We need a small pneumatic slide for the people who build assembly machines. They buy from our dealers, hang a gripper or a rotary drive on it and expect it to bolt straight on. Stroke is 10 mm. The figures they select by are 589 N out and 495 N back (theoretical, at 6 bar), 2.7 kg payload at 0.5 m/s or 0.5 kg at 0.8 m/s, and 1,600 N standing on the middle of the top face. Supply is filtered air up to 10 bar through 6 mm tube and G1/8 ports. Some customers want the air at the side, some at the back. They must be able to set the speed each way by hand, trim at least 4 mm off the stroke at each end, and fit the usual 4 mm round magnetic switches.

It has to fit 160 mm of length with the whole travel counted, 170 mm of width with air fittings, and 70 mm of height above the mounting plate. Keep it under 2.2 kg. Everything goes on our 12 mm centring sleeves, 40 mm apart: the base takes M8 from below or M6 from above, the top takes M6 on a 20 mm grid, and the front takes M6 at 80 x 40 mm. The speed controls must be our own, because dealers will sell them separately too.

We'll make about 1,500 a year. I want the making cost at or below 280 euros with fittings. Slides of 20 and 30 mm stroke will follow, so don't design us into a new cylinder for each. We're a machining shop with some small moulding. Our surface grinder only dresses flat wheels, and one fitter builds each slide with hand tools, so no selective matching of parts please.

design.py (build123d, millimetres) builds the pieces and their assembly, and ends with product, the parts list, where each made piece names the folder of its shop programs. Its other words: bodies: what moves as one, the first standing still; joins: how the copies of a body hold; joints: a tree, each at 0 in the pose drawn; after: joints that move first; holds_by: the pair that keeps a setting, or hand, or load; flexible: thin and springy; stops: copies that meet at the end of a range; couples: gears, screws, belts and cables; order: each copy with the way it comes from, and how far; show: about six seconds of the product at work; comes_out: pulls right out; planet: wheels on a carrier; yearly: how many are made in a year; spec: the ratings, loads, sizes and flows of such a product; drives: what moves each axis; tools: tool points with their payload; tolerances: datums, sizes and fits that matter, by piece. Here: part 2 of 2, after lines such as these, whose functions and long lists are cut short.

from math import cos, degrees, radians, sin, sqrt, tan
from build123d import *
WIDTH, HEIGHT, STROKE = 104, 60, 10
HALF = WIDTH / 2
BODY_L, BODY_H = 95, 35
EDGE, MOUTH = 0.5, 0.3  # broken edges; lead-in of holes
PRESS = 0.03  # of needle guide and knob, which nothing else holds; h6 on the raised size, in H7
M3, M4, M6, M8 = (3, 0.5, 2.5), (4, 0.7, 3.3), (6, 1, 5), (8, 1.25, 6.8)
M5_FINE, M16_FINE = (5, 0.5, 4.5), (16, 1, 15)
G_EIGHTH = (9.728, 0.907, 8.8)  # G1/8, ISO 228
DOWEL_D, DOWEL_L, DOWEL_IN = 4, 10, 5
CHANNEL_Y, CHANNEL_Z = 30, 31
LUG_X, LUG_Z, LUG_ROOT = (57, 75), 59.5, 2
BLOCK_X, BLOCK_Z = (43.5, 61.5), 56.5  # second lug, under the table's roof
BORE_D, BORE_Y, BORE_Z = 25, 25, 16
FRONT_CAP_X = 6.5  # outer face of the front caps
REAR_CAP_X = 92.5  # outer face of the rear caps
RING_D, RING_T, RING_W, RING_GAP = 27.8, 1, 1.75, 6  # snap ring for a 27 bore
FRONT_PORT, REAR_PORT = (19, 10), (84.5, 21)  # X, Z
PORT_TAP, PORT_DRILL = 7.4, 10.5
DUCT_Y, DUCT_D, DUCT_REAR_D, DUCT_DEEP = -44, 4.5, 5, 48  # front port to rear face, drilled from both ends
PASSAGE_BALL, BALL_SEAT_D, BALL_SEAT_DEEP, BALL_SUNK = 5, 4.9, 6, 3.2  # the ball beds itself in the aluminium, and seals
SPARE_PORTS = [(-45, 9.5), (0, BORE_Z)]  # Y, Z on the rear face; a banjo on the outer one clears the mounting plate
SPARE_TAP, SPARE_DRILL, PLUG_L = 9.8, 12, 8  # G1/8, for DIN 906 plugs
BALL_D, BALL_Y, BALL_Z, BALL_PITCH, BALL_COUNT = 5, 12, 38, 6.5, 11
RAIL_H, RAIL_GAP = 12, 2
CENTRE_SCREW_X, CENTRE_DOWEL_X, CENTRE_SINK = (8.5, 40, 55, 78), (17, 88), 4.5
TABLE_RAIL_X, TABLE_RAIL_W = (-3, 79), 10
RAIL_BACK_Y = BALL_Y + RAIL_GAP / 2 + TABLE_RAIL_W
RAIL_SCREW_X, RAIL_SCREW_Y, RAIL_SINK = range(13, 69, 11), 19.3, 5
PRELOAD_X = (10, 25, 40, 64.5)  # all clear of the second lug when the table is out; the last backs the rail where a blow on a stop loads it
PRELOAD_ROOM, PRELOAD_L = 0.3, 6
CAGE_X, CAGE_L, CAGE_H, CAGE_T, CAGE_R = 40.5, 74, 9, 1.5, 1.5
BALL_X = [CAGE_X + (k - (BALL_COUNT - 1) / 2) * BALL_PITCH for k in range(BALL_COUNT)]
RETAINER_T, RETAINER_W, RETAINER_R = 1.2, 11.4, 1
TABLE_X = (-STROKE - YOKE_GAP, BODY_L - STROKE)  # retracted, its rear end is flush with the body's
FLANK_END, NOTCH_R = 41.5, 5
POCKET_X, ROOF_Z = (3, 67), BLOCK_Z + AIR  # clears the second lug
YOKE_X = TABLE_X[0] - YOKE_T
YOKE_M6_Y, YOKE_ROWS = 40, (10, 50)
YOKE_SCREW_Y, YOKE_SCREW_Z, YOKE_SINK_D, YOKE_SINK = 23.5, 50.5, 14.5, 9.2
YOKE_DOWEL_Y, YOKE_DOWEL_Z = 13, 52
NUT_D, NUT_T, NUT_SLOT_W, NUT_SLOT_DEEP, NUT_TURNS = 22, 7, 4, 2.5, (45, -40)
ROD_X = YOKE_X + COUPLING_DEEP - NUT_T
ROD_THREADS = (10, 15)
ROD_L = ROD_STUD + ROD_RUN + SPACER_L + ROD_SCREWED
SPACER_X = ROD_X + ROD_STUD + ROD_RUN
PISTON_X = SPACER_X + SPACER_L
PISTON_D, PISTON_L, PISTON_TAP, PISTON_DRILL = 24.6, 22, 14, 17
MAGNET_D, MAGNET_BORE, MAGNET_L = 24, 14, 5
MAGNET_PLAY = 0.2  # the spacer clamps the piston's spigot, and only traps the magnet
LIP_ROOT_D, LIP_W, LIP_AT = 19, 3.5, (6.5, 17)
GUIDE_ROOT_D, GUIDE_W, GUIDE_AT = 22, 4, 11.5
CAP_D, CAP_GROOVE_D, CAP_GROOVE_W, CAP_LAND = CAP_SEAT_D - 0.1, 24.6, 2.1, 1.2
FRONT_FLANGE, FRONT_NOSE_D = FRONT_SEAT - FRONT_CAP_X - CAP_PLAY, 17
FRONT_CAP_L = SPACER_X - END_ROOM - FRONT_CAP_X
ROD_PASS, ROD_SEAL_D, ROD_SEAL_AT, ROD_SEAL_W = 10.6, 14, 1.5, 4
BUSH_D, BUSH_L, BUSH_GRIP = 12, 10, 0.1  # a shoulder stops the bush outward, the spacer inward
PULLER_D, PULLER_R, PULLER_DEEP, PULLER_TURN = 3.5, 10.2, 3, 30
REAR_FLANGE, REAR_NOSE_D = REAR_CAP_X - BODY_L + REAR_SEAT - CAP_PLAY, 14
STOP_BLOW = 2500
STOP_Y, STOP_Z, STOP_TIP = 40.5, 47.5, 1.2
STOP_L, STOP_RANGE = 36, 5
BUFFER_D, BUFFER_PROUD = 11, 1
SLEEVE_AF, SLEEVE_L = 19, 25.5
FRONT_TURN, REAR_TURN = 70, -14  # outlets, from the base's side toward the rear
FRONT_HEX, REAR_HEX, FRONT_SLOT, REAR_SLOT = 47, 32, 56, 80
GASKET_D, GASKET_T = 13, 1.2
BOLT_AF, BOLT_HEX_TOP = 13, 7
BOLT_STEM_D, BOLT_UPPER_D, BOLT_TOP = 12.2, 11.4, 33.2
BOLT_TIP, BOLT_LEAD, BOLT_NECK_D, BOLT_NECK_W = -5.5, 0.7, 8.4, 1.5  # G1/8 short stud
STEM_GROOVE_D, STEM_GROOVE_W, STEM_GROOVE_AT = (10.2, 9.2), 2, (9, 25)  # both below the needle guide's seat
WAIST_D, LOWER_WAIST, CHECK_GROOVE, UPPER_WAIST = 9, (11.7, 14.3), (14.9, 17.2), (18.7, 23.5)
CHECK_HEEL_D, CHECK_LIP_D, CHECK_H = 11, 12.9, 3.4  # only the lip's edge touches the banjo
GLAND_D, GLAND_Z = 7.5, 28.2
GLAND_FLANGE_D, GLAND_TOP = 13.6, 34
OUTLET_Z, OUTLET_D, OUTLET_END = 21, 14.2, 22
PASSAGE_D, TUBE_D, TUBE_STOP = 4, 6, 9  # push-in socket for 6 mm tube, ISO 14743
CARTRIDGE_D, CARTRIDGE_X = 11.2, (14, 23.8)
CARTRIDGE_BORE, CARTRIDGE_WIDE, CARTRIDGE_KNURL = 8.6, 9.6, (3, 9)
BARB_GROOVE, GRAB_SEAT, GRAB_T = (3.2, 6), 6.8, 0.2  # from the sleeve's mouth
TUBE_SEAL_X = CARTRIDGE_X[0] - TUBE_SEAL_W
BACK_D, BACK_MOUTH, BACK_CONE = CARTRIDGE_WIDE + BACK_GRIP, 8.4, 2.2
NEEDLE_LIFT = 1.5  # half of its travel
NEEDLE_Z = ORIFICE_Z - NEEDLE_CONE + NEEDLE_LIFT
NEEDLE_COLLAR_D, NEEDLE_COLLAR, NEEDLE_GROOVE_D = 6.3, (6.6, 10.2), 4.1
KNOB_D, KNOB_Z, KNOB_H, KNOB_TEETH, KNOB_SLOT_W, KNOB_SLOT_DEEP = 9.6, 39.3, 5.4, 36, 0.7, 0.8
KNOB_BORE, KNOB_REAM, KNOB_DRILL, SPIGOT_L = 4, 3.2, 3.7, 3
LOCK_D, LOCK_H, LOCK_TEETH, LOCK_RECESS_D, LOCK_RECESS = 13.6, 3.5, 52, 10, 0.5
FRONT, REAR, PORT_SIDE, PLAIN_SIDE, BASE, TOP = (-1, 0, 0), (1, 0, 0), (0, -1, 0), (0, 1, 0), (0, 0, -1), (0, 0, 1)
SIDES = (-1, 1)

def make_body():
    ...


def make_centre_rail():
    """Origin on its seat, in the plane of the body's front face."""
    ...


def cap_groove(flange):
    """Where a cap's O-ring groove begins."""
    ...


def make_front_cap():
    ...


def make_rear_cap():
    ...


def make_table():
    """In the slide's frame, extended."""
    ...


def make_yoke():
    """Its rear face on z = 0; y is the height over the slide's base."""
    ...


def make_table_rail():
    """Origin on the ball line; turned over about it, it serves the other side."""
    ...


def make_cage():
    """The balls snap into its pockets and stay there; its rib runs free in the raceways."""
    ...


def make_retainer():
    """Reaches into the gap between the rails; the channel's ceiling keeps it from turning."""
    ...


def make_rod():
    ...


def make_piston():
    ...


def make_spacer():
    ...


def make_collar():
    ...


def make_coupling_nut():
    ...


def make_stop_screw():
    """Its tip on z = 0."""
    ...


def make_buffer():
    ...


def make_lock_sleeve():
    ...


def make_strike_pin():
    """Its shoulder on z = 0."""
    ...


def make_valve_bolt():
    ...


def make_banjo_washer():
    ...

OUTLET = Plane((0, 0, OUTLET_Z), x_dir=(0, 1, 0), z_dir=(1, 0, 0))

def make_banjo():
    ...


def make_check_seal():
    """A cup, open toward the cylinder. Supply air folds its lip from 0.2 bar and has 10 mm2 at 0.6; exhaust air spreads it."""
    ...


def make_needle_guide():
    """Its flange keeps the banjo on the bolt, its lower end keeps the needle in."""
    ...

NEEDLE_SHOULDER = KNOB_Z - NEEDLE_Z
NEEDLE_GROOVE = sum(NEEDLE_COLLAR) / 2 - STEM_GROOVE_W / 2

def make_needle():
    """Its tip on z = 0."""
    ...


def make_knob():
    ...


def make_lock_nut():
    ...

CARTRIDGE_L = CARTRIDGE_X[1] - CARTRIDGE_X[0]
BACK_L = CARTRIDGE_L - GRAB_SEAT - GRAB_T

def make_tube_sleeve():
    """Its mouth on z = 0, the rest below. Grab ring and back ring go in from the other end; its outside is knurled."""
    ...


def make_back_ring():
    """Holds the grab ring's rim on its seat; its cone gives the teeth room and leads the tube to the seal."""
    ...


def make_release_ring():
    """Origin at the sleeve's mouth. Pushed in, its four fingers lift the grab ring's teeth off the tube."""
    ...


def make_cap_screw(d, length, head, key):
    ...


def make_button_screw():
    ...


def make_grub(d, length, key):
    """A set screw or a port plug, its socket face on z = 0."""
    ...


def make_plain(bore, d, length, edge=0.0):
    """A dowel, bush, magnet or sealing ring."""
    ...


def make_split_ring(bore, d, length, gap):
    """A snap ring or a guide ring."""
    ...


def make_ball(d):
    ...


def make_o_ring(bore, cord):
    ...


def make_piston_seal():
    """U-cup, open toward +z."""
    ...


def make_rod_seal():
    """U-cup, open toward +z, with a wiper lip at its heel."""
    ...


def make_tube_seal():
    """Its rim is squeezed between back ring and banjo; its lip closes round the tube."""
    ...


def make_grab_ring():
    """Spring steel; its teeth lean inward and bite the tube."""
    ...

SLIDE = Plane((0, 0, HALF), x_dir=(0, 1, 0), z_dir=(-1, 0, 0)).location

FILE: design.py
def at(x, y, z, way=TOP, turn=0):
    """A place in the slide's frame; the piece's z looks this way."""
    return SLIDE * Plane((x, y, z), x_dir=PLAIN_SIDE if way[0] else REAR, z_dir=way).location * Rot(0, 0, turn)


def bores(x, way=REAR, turn=0):
    """The same place in both cylinders."""
    return [at(x, side * BORE_Y, BORE_Z, way, turn) for side in SIDES]


def valves(z=0, turns=(0, 0)):
    """A height on the front and on the rear valve."""
    return [Pos(at(x, -HALF, height).position) * Pos(0, 0, z) * Rot(0, 0, turn) for (x, height), turn in zip((FRONT_PORT, REAR_PORT), turns)]


def outlets(x):
    """A place along both outlets, looking out."""
    return [place * OUTLET.offset(x).location for place in valves(0, (FRONT_TURN, REAR_TURN))]


def stops(x, way=REAR):
    """A place behind the tips of the retract and the extend stop."""
    return [at(tip + x, side * STOP_Y, STOP_Z, way) for tip, side in zip((LUG_X[0], POCKET_X[1]), SIDES)]


def point(place):
    return [round(v, 3) for v in place.position]


if __name__ == "__main__":
    rail, cage, retainer, nut = make_table_rail(), make_cage(), make_retainer(), make_coupling_nut()
    rail_screw, dowel, ball = make_cap_screw(4, 16, 7, 3), make_plain(0, DOWEL_D, DOWEL_L, 0.4), make_ball(BALL_D)
    pin, lip, cap_ring = make_strike_pin(), make_piston_seal(), make_o_ring(24, 1.5)
    snap_ring = make_split_ring(RING_D - 2 * RING_W, RING_D, RING_T, RING_GAP)
    rail_ends = [(TABLE_RAIL_X[0], FRONT), (TABLE_RAIL_X[1], REAR)]

    def copies(piece, places):
        return [place * piece for place in places]

    assembly = Compound(children=[
        SLIDE * make_body(),  # Body-1
        at(0, 0, CHANNEL_Z) * make_centre_rail(),  # Centre rail-1
        *[at(x, 0, CHANNEL_Z + RAIL_H - CENTRE_SINK) * rail_screw for x in CENTRE_SCREW_X],  # Rail screw
        *[at(x, 0, CHANNEL_Z - DOWEL_IN) * dowel for x in CENTRE_DOWEL_X],  # Dowel
        at(BALL_SUNK, DUCT_Y, FRONT_PORT[1]) * make_ball(PASSAGE_BALL),  # Passage ball-1
        *copies(make_grub(G_EIGHTH[0], PLUG_L, 5), [at(BODY_L - MOUTH, y, z, REAR) for y, z in SPARE_PORTS]),  # Port plug
        *copies(make_front_cap(), bores(FRONT_CAP_X, REAR, 90 - PULLER_TURN)),  # Front cap
        *copies(make_rear_cap(), bores(REAR_CAP_X, FRONT)),  # Rear cap
        *copies(cap_ring, bores(FRONT_CAP_X + cap_groove(FRONT_FLANGE) + CAP_GROOVE_W / 2)),  # Cap O-ring
        *copies(cap_ring, bores(REAR_CAP_X - cap_groove(REAR_FLANGE) - CAP_GROOVE_W / 2)),  # Cap O-ring
        *copies(snap_ring, bores(FRONT_CAP_X, FRONT, 180) + bores(REAR_CAP_X)),  # Snap ring
        *copies(make_plain(10, BUSH_D + BUSH_GRIP, BUSH_L, MOUTH), bores(FRONT_CAP_X + FRONT_CAP_L, FRONT)),  # Rod bush
        *copies(make_rod_seal(), bores(FRONT_CAP_X + ROD_SEAL_AT)),  # Rod seal
        at(BLOCK_X[1], STOP_Y, STOP_Z, REAR) * pin,  # Strike pin-1

        SLIDE * make_table(),  # Table-1
        *[at(0, side * BALL_Y, BALL_Z, (0, 0, side)) * rail for side in SIDES],  # Table rail
        *[at(x, side * RAIL_SCREW_Y, HEIGHT - RAIL_SINK) * rail_screw for side in SIDES for x in RAIL_SCREW_X],  # Rail screw
        *copies(make_grub(4, PRELOAD_L, 2), [at(x, RAIL_BACK_Y + PRELOAD_L, BALL_Z, PLAIN_SIDE) for x in PRELOAD_X]),  # Preload screw
        *[at(x, side * RAIL_SCREW_Y, BALL_Z, way, 90 - 90 * side) * retainer for x, way in rail_ends for side in SIDES],  # Cage retainer
        *copies(make_button_screw(), [at(x + way[0] * RETAINER_T, side * RAIL_SCREW_Y, BALL_Z, way) for x, way in rail_ends for side in SIDES]),  # Retainer screw
        at(FLANK_END, -STOP_Y, STOP_Z, REAR) * pin,  # Strike pin-2
        *[at(TABLE_X[0] - DOWEL_IN, side * YOKE_DOWEL_Y, YOKE_DOWEL_Z, REAR) * dowel for side in SIDES],  # Dowel
        at(TABLE_X[0], 0, 0, FRONT, 180) * make_yoke(),  # Yoke-1
        *copies(make_cap_screw(8, 16, 13, 6), [at(YOKE_X + YOKE_SINK, side * YOKE_SCREW_Y, YOKE_SCREW_Z, FRONT) for side in SIDES]),  # Yoke screw
        *[at(0, side * BALL_Y, BALL_Z) * Pos(CAGE_X, 0, 0) * Rot(90, 0, 0) * cage for side in SIDES],  # Ball cage
        *[at(x, side * BALL_Y, BALL_Z) * ball for side in SIDES for x in BALL_X],  # Ball

        *copies(make_rod(), bores(ROD_X)),  # Rod
        *[at(ROD_X + NUT_T, side * BORE_Y, BORE_Z, FRONT, turn) * nut for side, turn in zip(SIDES, NUT_TURNS)],  # Coupling nut
        *copies(make_collar(), bores(TABLE_X[0])),  # Coupling collar
        *copies(make_spacer(), bores(SPACER_X)),  # Stroke spacer
        *copies(make_piston(), bores(PISTON_X)),  # Piston
        *copies(make_plain(MAGNET_BORE, MAGNET_D, MAGNET_L), bores(PISTON_X + MAGNET_PLAY)),  # Magnet
        *copies(lip, bores(PISTON_X + LIP_AT[0] + LIP_W, FRONT) + bores(PISTON_X + LIP_AT[1])),  # Piston seal
        *copies(make_split_ring(GUIDE_ROOT_D, BORE_D - 0.06, GUIDE_W - 0.1, 1), bores(PISTON_X + GUIDE_AT + 0.05)),  # Guide ring

        *copies(make_stop_screw(), stops(0)),  # Stop screw
        *copies(make_buffer(), stops(-BUFFER_PROUD)),  # Buffer
        *copies(make_lock_sleeve(), [place * Rot(0, 0, 30) for place in stops(LUG_X[1] - LUG_X[0])]),  # Lock sleeve

        *copies(make_plain(G_EIGHTH[0] + 0.1, GASKET_D, GASKET_T), valves()),  # Port sealing ring
        *copies(make_valve_bolt(), valves(0, (FRONT_HEX, REAR_HEX))),  # Valve bolt
        *copies(make_o_ring(10, 1.5), valves(STEM_GROOVE_AT[0] + STEM_GROOVE_W / 2)),  # Banjo O-ring
        *copies(make_o_ring(9, 1.5), valves(STEM_GROOVE_AT[1] + STEM_GROOVE_W / 2)),  # Upper banjo O-ring
        *copies(make_check_seal(), valves(CHECK_GROOVE[1] - CHECK_H)),  # Check seal
        *copies(make_banjo_washer(), valves(BOLT_HEX_TOP)),  # Banjo washer
        *copies(make_banjo(), valves(0, (FRONT_TURN, REAR_TURN))),  # Banjo
        *copies(make_needle_guide(), valves()),  # Needle guide
        *copies(make_needle(), valves(NEEDLE_Z)),  # Needle
        *copies(make_o_ring(4, 1.5), valves(NEEDLE_Z + NEEDLE_GROOVE + STEM_GROOVE_W / 2)),  # Needle O-ring
        *copies(make_lock_nut(), valves(GLAND_TOP)),  # Lock nut
        *copies(make_knob(), valves(KNOB_Z, (FRONT_SLOT, REAR_SLOT))),  # Knob
        *copies(make_tube_sleeve(), outlets(CARTRIDGE_X[1])),  # Tube sleeve
        *copies(make_tube_seal(), outlets(TUBE_SEAL_X)),  # Tube seal
        *copies(make_back_ring(), outlets(CARTRIDGE_X[0])),  # Back ring
        *copies(make_grab_ring(), outlets(CARTRIDGE_X[1] - GRAB_SEAT - GRAB_T)),  # Grab ring
        *copies(make_release_ring(), outlets(CARTRIDGE_X[1])),  # Release ring
    ])


# ---------------------------------------------------------------- product
def made(folder, material, finish, **more):
    return {"folder": folder, "material": material, "finish": finish, **more}


def thread(kind, male, start, end):
    """A thread between two points, or two heights on the piece's axis."""
    start, end = [p if isinstance(p, tuple) else (0, 0, p) for p in (start, end)]
    return {"male": male, "d": kind[0], "pitch": kind[1], "from": list(start), "to": list(end)}


def band(d, z, size):
    """The tolerance of one diameter of a turned piece, at this height on its axis."""
    return {"features": [{"at": [d / 2, 0, z], "size": size}]}


def named(name, *numbers):
    return [f"{name}-{n}" for n in numbers]


def put(names, way=None, travel=None, **more):
    step = {"put": [names] if isinstance(names, str) else names, **more}
    return {**step, "from": list(way), "travel": travel} if way else step


def looking(place, sign=1):
    """The way that a place's z looks."""
    return [round(sign * v, 4) for v in Plane(place).z_dir]


# Ways in the product's frame
TO_FRONT, TO_REAR, TO_TABLE, UP, DOWN = (0, -1, 0), (0, 1, 0), (-1, 0, 0), (0, 0, 1), (0, 0, -1)
STOP_TURNS = 360 * STOP_RANGE / M16_FINE[1]
NEEDLE_TURNS = 360 * NEEDLE_LIFT / M5_FINE[1]
PAIR = (1, 2)
FIXED_SCREWS, LOOSE_SCREWS = ([f"Rail screw-{len(CENTRE_SCREW_X) + row * len(RAIL_SCREW_X) + k + 1}" for k in range(len(RAIL_SCREW_X))] for row in (0, 1))
PRELOAD_SCREWS = named("Preload screw", *range(1, len(PRELOAD_X) + 1))
BALLS = {n: named("Ball", *range((n - 1) * BALL_COUNT + 1, n * BALL_COUNT + 1)) for n in PAIR}
VALVES = list(zip(PAIR, ("front", "rear"), valves(), outlets(CARTRIDGE_X[1])))
STOPS = list(zip(PAIR, ("retract", "extend"), ("body", "table"), ("Body-1", "Table-1"), stops(0)))
ALUMINIUM, EXTRUDED, FREE_STEEL, BRASS = "aluminium 6061-T6", "aluminium 6063-T6", "free-cutting steel 11SMnPb30", "brass C360"


def drive_steps(n):
    """Piston and rod, and the two caps of one cylinder."""
    return [
        {"group": f"piston {n}", "steps": [
            put(f"Piston-{n}"), put(f"Guide ring-{n}", TO_REAR, 15), put(f"Piston seal-{n}", TO_FRONT, 15), put(f"Piston seal-{n + 2}", TO_REAR, 10),
            put(f"Magnet-{n}", TO_FRONT, 10), put(f"Stroke spacer-{n}", TO_FRONT, 10), put(f"Rod-{n}", TO_FRONT, 40)]},
        put(f"@piston {n}", TO_FRONT, 80),
        {"group": f"front cap {n}", "steps": [
            put(f"Front cap-{n}"), put(f"Rod bush-{n}", TO_REAR, 15), put(f"Rod seal-{n}", TO_FRONT, 10), put(f"Cap O-ring-{n}", TO_REAR, 20)]},
        put(f"@front cap {n}", TO_FRONT, 55), put(f"Snap ring-{n}", TO_FRONT, 35),
        {"group": f"rear cap {n}", "steps": [put(f"Rear cap-{n}"), put(f"Cap O-ring-{n + 2}", TO_REAR, 10)]},
        put(f"@rear cap {n}", TO_REAR, 20), put(f"Snap ring-{n + 2}", TO_REAR, 10)]


def valve_steps(n, outlet):
    """One flow valve, built aside and screwed into its port."""
    return [
        {"group": f"tube socket {n}", "steps": [
            put(f"Tube sleeve-{n}"), *[put(f"{name}-{n}", looking(outlet, -1), 10) for name in ("Grab ring", "Back ring")]]},
        {"group": f"banjo {n}", "steps": [  # the horn bears on the sleeve's bare mouth; the release ring snaps in afterwards
            put(f"Banjo-{n}"), put(f"Tube seal-{n}", looking(outlet), 15), put(f"@tube socket {n}", looking(outlet), 15), put(f"Release ring-{n}", looking(outlet), 10)]},
        {"group": f"needle {n}", "steps": [
            put(f"Needle-{n}"), put(f"Needle O-ring-{n}", DOWN, 12), put(f"Needle guide-{n}", UP, 20), put(f"Lock nut-{n}", UP, 12), put(f"Knob-{n}", UP, 8)]},
        {"group": f"valve {n}", "steps": [
            put(f"Valve bolt-{n}"), put(f"Banjo washer-{n}", UP, 30), put(f"Banjo O-ring-{n}", UP, 30), put(f"Check seal-{n}", UP, 25), put(f"Upper banjo O-ring-{n}", UP, 15),
            put(f"@banjo {n}", UP, 30), put(f"@needle {n}", UP, 25)]},
        put(f"Port sealing ring-{n}", UP, 10), put(f"@valve {n}", UP, 15)]


product = {
    "name": "Pneumatic mini slide, twin 25 mm pistons, 10 mm stroke, with flow control valves",
    "yearly": 1500,
    "pieces": {
        "Body": made("body", EXTRUDED, "#aeb0ac anodised aluminium", threads=[
            thread(M16_FINE, False, (LUG_X[0], -STOP_Y, STOP_Z), (LUG_X[1], -STOP_Y, STOP_Z)),
            *[thread(G_EIGHTH, False, (x, -HALF, z), (x, PORT_TAP - HALF, z)) for x, z in (FRONT_PORT, REAR_PORT)]]),
        "Table": made("table", EXTRUDED, "#aeb0ac anodised aluminium", threads=[thread(M16_FINE, False, (POCKET_X[1], STOP_Y, STOP_Z), (TABLE_X[1], STOP_Y, STOP_Z))]),
        "Yoke": made("yoke", ALUMINIUM, "#c6c8be anodised aluminium"),
        "Centre rail": made("centre_rail", "bearing steel 100Cr6", "steel"),
        "Table rail": made("table_rail", "bearing steel 100Cr6", "steel"),
        "Ball cage": made("ball_cage", "acetal (POM)", "white plastic"),
        "Cage retainer": made("cage_retainer", "stainless spring steel 301", "stainless steel"),  # hard strip: it pushes a crept cage back against the preload
        "Rod": made("rod", "stainless steel 303", "stainless steel", threads=[thread(M8, True, 0, ROD_THREADS[0]), thread(M8, True, ROD_L - ROD_THREADS[1], ROD_L)]),
        "Piston": made("piston", ALUMINIUM, "aluminium", threads=[thread(M8, False, 0, PISTON_TAP)]),
        "Stroke spacer": made("stroke_spacer", ALUMINIUM, "aluminium"),
        "Front cap": made("front_cap", ALUMINIUM, "anodised aluminium"),
        "Rear cap": made("rear_cap", ALUMINIUM, "anodised aluminium"),
        "Coupling nut": made("coupling_nut", FREE_STEEL, "zinc steel", threads=[thread(M8, False, 0, NUT_T)]),
        "Coupling collar": made("coupling_collar", FREE_STEEL, "zinc steel"),
        "Stop screw": made("stop_screw", FREE_STEEL, "zinc steel", threads=[thread(M16_FINE, True, 0, STOP_L)]),
        "Buffer": made("buffer", "TPU", "#33321f rubber"),  # 60 Shore D
        "Lock sleeve": made("lock_sleeve", ALUMINIUM, "#2c2a3c anodised aluminium", threads=[thread(M16_FINE, False, 0, SLEEVE_L)]),
        "Strike pin": made("strike_pin", "alloy steel 42CrMo4", "blackened steel"),
        "Valve bolt": made("valve_bolt", BRASS, "nickel", threads=[thread(G_EIGHTH, True, BOLT_TIP, GASKET_T - BOLT_NECK_W)]),
        "Banjo washer": made("banjo_washer", ALUMINIUM, "aluminium"),
        "Banjo": made("banjo", "PBT-GF30", "black plastic"),
        "Check seal": made("check_seal", "rubber NBR", "black rubber"),
        "Needle guide": made("needle_guide", BRASS, "brass", threads=[thread(M5_FINE, False, GLAND_Z, GLAND_TOP)]),
        "Needle": made("needle", BRASS, "brass", threads=[thread(M5_FINE, True, NEEDLE_COLLAR[1], NEEDLE_SHOULDER)]),
        "Lock nut": made("lock_nut", EXTRUDED, "#dcdad0 anodised aluminium", threads=[thread(M5_FINE, False, 0, LOCK_H - LOCK_RECESS)]),
        "Knob": made("knob", EXTRUDED, "#dcdad0 anodised aluminium"),
        "Tube sleeve": made("tube_sleeve", BRASS, "nickel"),
        "Back ring": made("back_ring", BRASS, "brass"),
        "Release ring": made("release_ring", "acetal (POM)", "#0a7fd0 plastic"),
        "Yoke screw": {"bought": "ISO4762 M8x16", "finish": "zinc steel"},
        "Rail screw": {"bought": "ISO4762 M4x16"},
        "Retainer screw": {"bought": "ISO7380 M3x6"},
        "Preload screw": {"bought": "ISO4026 M4x6"},  # presses the loose table rail, the balls and the centre rail against the fixed one
        "Dowel": {"bought": "ISO2338 4x10"},
        "Ball": {"bought": "BALL 5"},
        "Passage ball": {"bought": "BALL 5"},
        "Cap O-ring": {"bought": "ORING 24x1.5", "material": "rubber NBR"},  # HNBR
        "Banjo O-ring": {"bought": "ORING 10x1.5", "material": "rubber NBR"},
        "Upper banjo O-ring": {"bought": "ORING 9x1.5", "material": "rubber NBR"},
        "Needle O-ring": {"bought": "ORING 4x1.5", "material": "rubber NBR"},
        "Port plug": {"bought": "DIN 906 R1/8 taper pipe plug, coated with sealant", "material": "steel", "finish": "zinc steel", "grams": 3.7, "threads": [thread(G_EIGHTH, True, 0, -PLUG_L)]},
        "Snap ring": {"bought": "internal snap ring SB 27, 1 thick", "material": "spring steel", "finish": "steel", "grams": 1, "flexible": True},
        "Rod bush": {"bought": "polymer plain bush 10 x 12 x 10", "material": "acetal (POM)", "finish": "grey plastic", "grams": 0.5},
        "Rod seal": {"bought": "HNBR rod lip seal with wiper 10 x 14 x 3.7", "material": "rubber NBR", "finish": "black rubber", "grams": 0.3},
        "Piston seal": {"bought": "HNBR piston lip seal 25 x 19 x 3.2", "material": "rubber NBR", "finish": "#1e6b55 rubber", "grams": 0.6},
        "Tube seal": {"bought": "NBR lip seal for 6 mm push-in tube", "material": "rubber NBR", "finish": "black rubber", "grams": 0.1},
        "Guide ring": {"bought": "split piston guide ring 25 x 22 x 4", "material": "acetal (POM)", "finish": "white plastic", "grams": 0.6, "flexible": True},
        "Magnet": {"bought": "bonded NdFeB ring magnet 24 x 14 x 5, axial", "material": "neodymium", "finish": "dark grey plastic", "grams": 8.8},
        "Port sealing ring": {"bought": "polyamide sealing ring for G1/8", "material": "PA6", "finish": "#c9d6c4 plastic", "grams": 0.1},
        "Grab ring": {"bought": "toothed grab ring for 6 mm tube, 0.2 thick", "material": "stainless spring steel 301", "finish": "stainless steel", "grams": 0.1, "flexible": True},
    },
    "bodies": {
        "body": ["Body-1"],
        "table": ["Table-1", "Yoke-1", "Strike pin-2", *named("Dowel", 3, 4), *FIXED_SCREWS, *LOOSE_SCREWS, *PRELOAD_SCREWS,
                  *[c for name in ("Cage retainer", "Retainer screw", "Piston seal") for c in named(name, 1, 2, 3, 4)],
                  *[c for name in ("Table rail", "Yoke screw", "Rod", "Coupling nut", "Coupling collar", "Stroke spacer", "Piston", "Magnet", "Guide ring") for c in named(name, *PAIR)]],
        **{f"cage {n}": [f"Ball cage-{n}", *BALLS[n][:-1]] for n in PAIR},
        **{f"ball {n}": [f"Ball-{n * BALL_COUNT}"] for n in PAIR},
        **{f"{end} stop": [f"Stop screw-{n}", f"Buffer-{n}"] for n, end, *_ in STOPS},
        **{f"{end} sleeve": [f"Lock sleeve-{n}"] for n, end, *_ in STOPS},
        **{f"{end} banjo": [f"{name}-{n}" for name in ("Banjo", "Tube sleeve", "Tube seal", "Back ring", "Grab ring", "Release ring")] for n, end, *_ in VALVES},
        **{f"{end} needle": [f"Needle-{n}", f"Knob-{n}", f"Needle O-ring-{n}"] for n, end, *_ in VALVES},
        **{f"{end} lock nut": [f"Lock nut-{n}"] for n, end, *_ in VALVES},
    },
    # Tightened: pistons 3 N m, coupling nuts 4, yoke screws 15, rail screws 3, preload screws 0.3, lock sleeves 8, valves 3.
    "joins": [
        *[[f"Piston-{n}", f"Rod-{n}", "glue"] for n in PAIR],  # bonded in the thread
        *[[ball, f"Ball cage-{n}", "snap"] for n in PAIR for ball in BALLS[n]],
        ["Passage ball-1", "Body-1", "press"], ["Strike pin-1", "Body-1", "press"], ["Strike pin-2", "Table-1", "press"],
        *[[f"Dowel-{n}", "Body-1", "press"] for n in PAIR], *[[f"Dowel-{n + 2}", "Table-1", "press"] for n in PAIR],
        *[[f"{a}-{n}", f"{b}-{n}", how] for n in PAIR for a, b, how in (
            ("Rod bush", "Front cap", "press"), ("Buffer", "Stop screw", "snap"), ("Needle guide", "Valve bolt", "press"),
            ("Knob", "Needle", "press"), ("Back ring", "Tube sleeve", "press"), ("Release ring", "Tube sleeve", "snap"),
            ("Tube sleeve", "Banjo", "press"))],  # pressed in under an ultrasonic horn, so that the melt fills its knurl and groove
    ],
    "tolerances": {  # the valves' press fits, before plating
        "Valve bolt": band(GLAND_D, (GLAND_Z + BOLT_TOP) / 2, "H7"), "Needle guide": band(GLAND_D + PRESS, (GLAND_Z + BOLT_TOP) / 2, "h6"),
        "Knob": band(KNOB_BORE, SPIGOT_L / 2, "H7"), "Needle": band(KNOB_BORE + PRESS, NEEDLE_SHOULDER + SPIGOT_L / 2, "h6"),
        "Tube sleeve": band(CARTRIDGE_WIDE, BACK_L / 2 - CARTRIDGE_L, "H7"), "Back ring": band(BACK_D, BACK_L / 2, "h6"),
    },
    "joints": [
        {"name": "stroke", "type": "slide", "on": "body", "moves": "table", "at": point(at(CAGE_X, 0, BALL_Z)), "axis": TO_REAR, "range": [0, STROKE]},
        *[{"name": f"cage {n}", "type": "slide", "on": "body", "moves": f"cage {n}", "at": point(at(CAGE_X, side * BALL_Y, BALL_Z)), "axis": TO_REAR,
           "range": [0, STROKE / 2]} for n, side in zip(PAIR, SIDES)],
        *[{"name": f"ball {n}", "type": "hinge", "on": f"cage {n}", "moves": f"ball {n}", "at": point(at(BALL_X[-1], side * BALL_Y, BALL_Z)), "axis": TO_TABLE}
          for n, side in zip(PAIR, SIDES)],
        *[{"name": f"{end} stop", "type": "screw", "on": link, "moves": f"{end} stop", "at": point(place), "axis": TO_FRONT, "pitch": M16_FINE[1],
           "range": [0, STOP_TURNS], "after": {f"{end} sleeve": STOP_TURNS, "stroke": STOP_RANGE}, "holds_by": [f"Lock sleeve-{n}", lug]} for n, end, link, lug, place in STOPS],
        *[{"name": f"{end} sleeve", "type": "screw", "on": f"{end} stop", "moves": f"{end} sleeve", "at": point(place), "axis": TO_REAR, "pitch": M16_FINE[1],
           "range": [0, 360 * (STOP_L - LUG_X[1] + LUG_X[0] + 1)], "comes_out": True} for n, end, link, lug, place in STOPS],
        *[{"name": f"{end} banjo", "type": "hinge", "on": "body", "moves": f"{end} banjo", "at": point(place * Pos(0, 0, OUTLET_Z)), "axis": UP,
           "holds_by": [f"Banjo O-ring-{n}", f"Banjo-{n}"]} for n, end, place, _ in VALVES],
        *[{"name": f"{end} needle", "type": "screw", "on": "body", "moves": f"{end} needle", "at": point(place * Pos(0, 0, GLAND_TOP)), "axis": UP, "pitch": M5_FINE[1],
           "range": [-NEEDLE_TURNS, NEEDLE_TURNS], "after": {f"{end} lock nut": NEEDLE_TURNS}, "holds_by": [f"Lock nut-{n}", f"Needle guide-{n}"]} for n, end, place, _ in VALVES],
        *[{"name": f"{end} lock nut", "type": "screw", "on": f"{end} needle", "moves": f"{end} lock nut", "at": point(place * Pos(0, 0, GLAND_TOP)), "axis": UP,
           "pitch": M5_FINE[1], "range": [0, NEEDLE_TURNS]} for n, end, place, _ in VALVES],
    ],
    "stops": [  # a stop screw's steel rim backs its buffer; spacer and piston never reach a cap
        {"joint": "stroke", "at": 0, "between": ["Buffer-2", "Strike pin-1"]},
        {"joint": "stroke", "at": STROKE, "between": ["Buffer-1", "Strike pin-2"]},
    ],
    "couples": [couple for n, side in zip(PAIR, SIDES) for couple in (  # the balls roll on both rails, so a cage goes half as far as the table
        {"follows": f"cage {n}", "drive": "stroke", "ratio": 0.5, "between": [f"Ball-{n * BALL_COUNT}", "Centre rail-1"], "friction": True, "planet": True},
        {"follows": f"ball {n}", "drive": "stroke", "ratio": -side * degrees(sqrt(2) / BALL_D), "between": [f"Ball-{n * BALL_COUNT}", f"Table rail-{n}"], "friction": True, "planet": True})],
    # Two 25 pistons at 6 bar: 589 N out, 495 N back; 982 N at 10 bar. Air is the only supply: there is no cable, board or brake.
    "drives": [{"joint": "stroke", "by": ["Body-1", "Piston-1"], "rated": 589, "peak": 982, "speed": 800}],
    "tools": [{"on": "Yoke-1", "at": point(at(YOKE_X, 0, sum(YOKE_ROWS) / 2)), "payload_kg": 2.7}],  # to 0.5 m/s; 0.5 kg at the full speed
    "order": [
        put("Body-1"), put("Passage ball-1", TO_FRONT, 10), put(named("Port plug", *PAIR), TO_REAR, 12), put("Strike pin-1", TO_REAR, 15),
        *drive_steps(1), *drive_steps(2),
        put(named("Dowel", *PAIR), TO_TABLE, 12), put("Centre rail-1", TO_TABLE, 35), put(named("Rail screw", 1, 2, 3, 4), TO_TABLE, 25),
        {"group": "table", "steps": [
            put("Table-1"), put("Strike pin-2", TO_REAR, 15), put(named("Dowel", 3, 4), TO_FRONT, 12), put(named("Table rail", *PAIR), (1, 0, 0), 20),
            put(FIXED_SCREWS, TO_TABLE, 25),  # tightened with their rail against its wall
            put(LOOSE_SCREWS[2:4], TO_TABLE, 25),  # finger tight, with their rail drawn back, so that the balls enter with play
            put(named("Cage retainer", *PAIR), TO_FRONT, 12), put(named("Retainer screw", *PAIR), TO_FRONT, 15)]},
        put("@table", TO_TABLE, 35),  # onto two feeler strips in the air gap, which are drawn once the cages are in
        *[step for n in PAIR for step in (
            {"group": f"cage {n}", "steps": [put(f"Ball cage-{n}"), put(BALLS[n], UP, 8)]},
            put(f"@cage {n}", TO_REAR, 100))],
        put(named("Cage retainer", 3, 4), TO_REAR, 20), put(named("Retainer screw", 3, 4), TO_REAR, 25),
        put(PRELOAD_SCREWS, DOWN, 32),  # they slide the loose rail onto the balls, and set the preload
        put(LOOSE_SCREWS[:2] + LOOSE_SCREWS[4:], TO_TABLE, 25),  # only now are all six tightened
        put(named("Coupling collar", *PAIR), TO_FRONT, 18), put("Yoke-1", TO_FRONT, 20),
        put(named("Yoke screw", *PAIR), TO_FRONT, 30), put(named("Coupling nut", *PAIR), TO_FRONT, 12),
        *[step for n in PAIR for step in (
            {"group": f"stop {n}", "steps": [put(f"Stop screw-{n}"), put(f"Buffer-{n}", TO_FRONT, 10)]},
            put(f"@stop {n}", TO_REAR, 45), put(f"Lock sleeve-{n}", TO_REAR, 30))],
        *[step for n, _, _, outlet in VALVES for step in valve_steps(n, outlet)],
    ],
    "show": [
        {"move": {"stroke": STROKE}, "seconds": 0.7}, {"move": {"stroke": 0}, "seconds": 0.7},
        {"move": {"front banjo": -FRONT_TURN, "rear banjo": -REAR_TURN}, "seconds": 1},
        {"move": {"front needle": 360, "rear needle": 360}, "seconds": 1},
        {"move": {"stroke": STROKE}, "seconds": 0.4}, {"move": {"stroke": 0}, "seconds": 0.4},
        {"move": {"stroke": STROKE}, "seconds": 0.4}, {"move": {"stroke": 0}, "seconds": 0.4},
        {"move": {"front banjo": 0, "rear banjo": 0, "front needle": 0, "rear needle": 0}, "seconds": 1},
    ],
    "spec": {
        "grams": 1950,
        "mates": [["Body-1", "G1/8"], ["Body-1", "M8"], ["Table-1", "M6"], ["Yoke-1", "M6"]],
        "work": [{"drive": "stroke", "by": "fluid", "out": "stroke", "travel": STROKE, "newtons": 495, "rated": 589}],
        "loads": [{"joint": "stroke", "newtons": 589}, {"in": "Body-1", "bar": 10},
                  {"on": "Strike pin-1", "newtons": STOP_BLOW, "way": TO_FRONT}, {"on": "Stop screw-1", "newtons": STOP_BLOW, "way": TO_REAR},
                  {"on": "Table-1", "newtons": 1600, "way": [1, 0, 0], "at": point(at(CAGE_X, 0, HEIGHT))}],
        "flows": [  # exhaust from the far cylinder of each pair of chambers, through the needle's seat to the tube
            {"of": "air", "bar": 6, "in": point(at(x, BORE_Y - 10.5, z)), "out": point(outlet * Pos(0, 0, TUBE_STOP + 1 - CARTRIDGE_X[1])), "bore": 1,
             "open": {f"{end} needle": NEEDLE_TURNS}, "shut": {f"{end} needle": -NEEDLE_TURNS}}
            for (_, end, _, outlet), (x, z) in zip(VALVES, (FRONT_PORT, REAR_PORT))],
    },
}
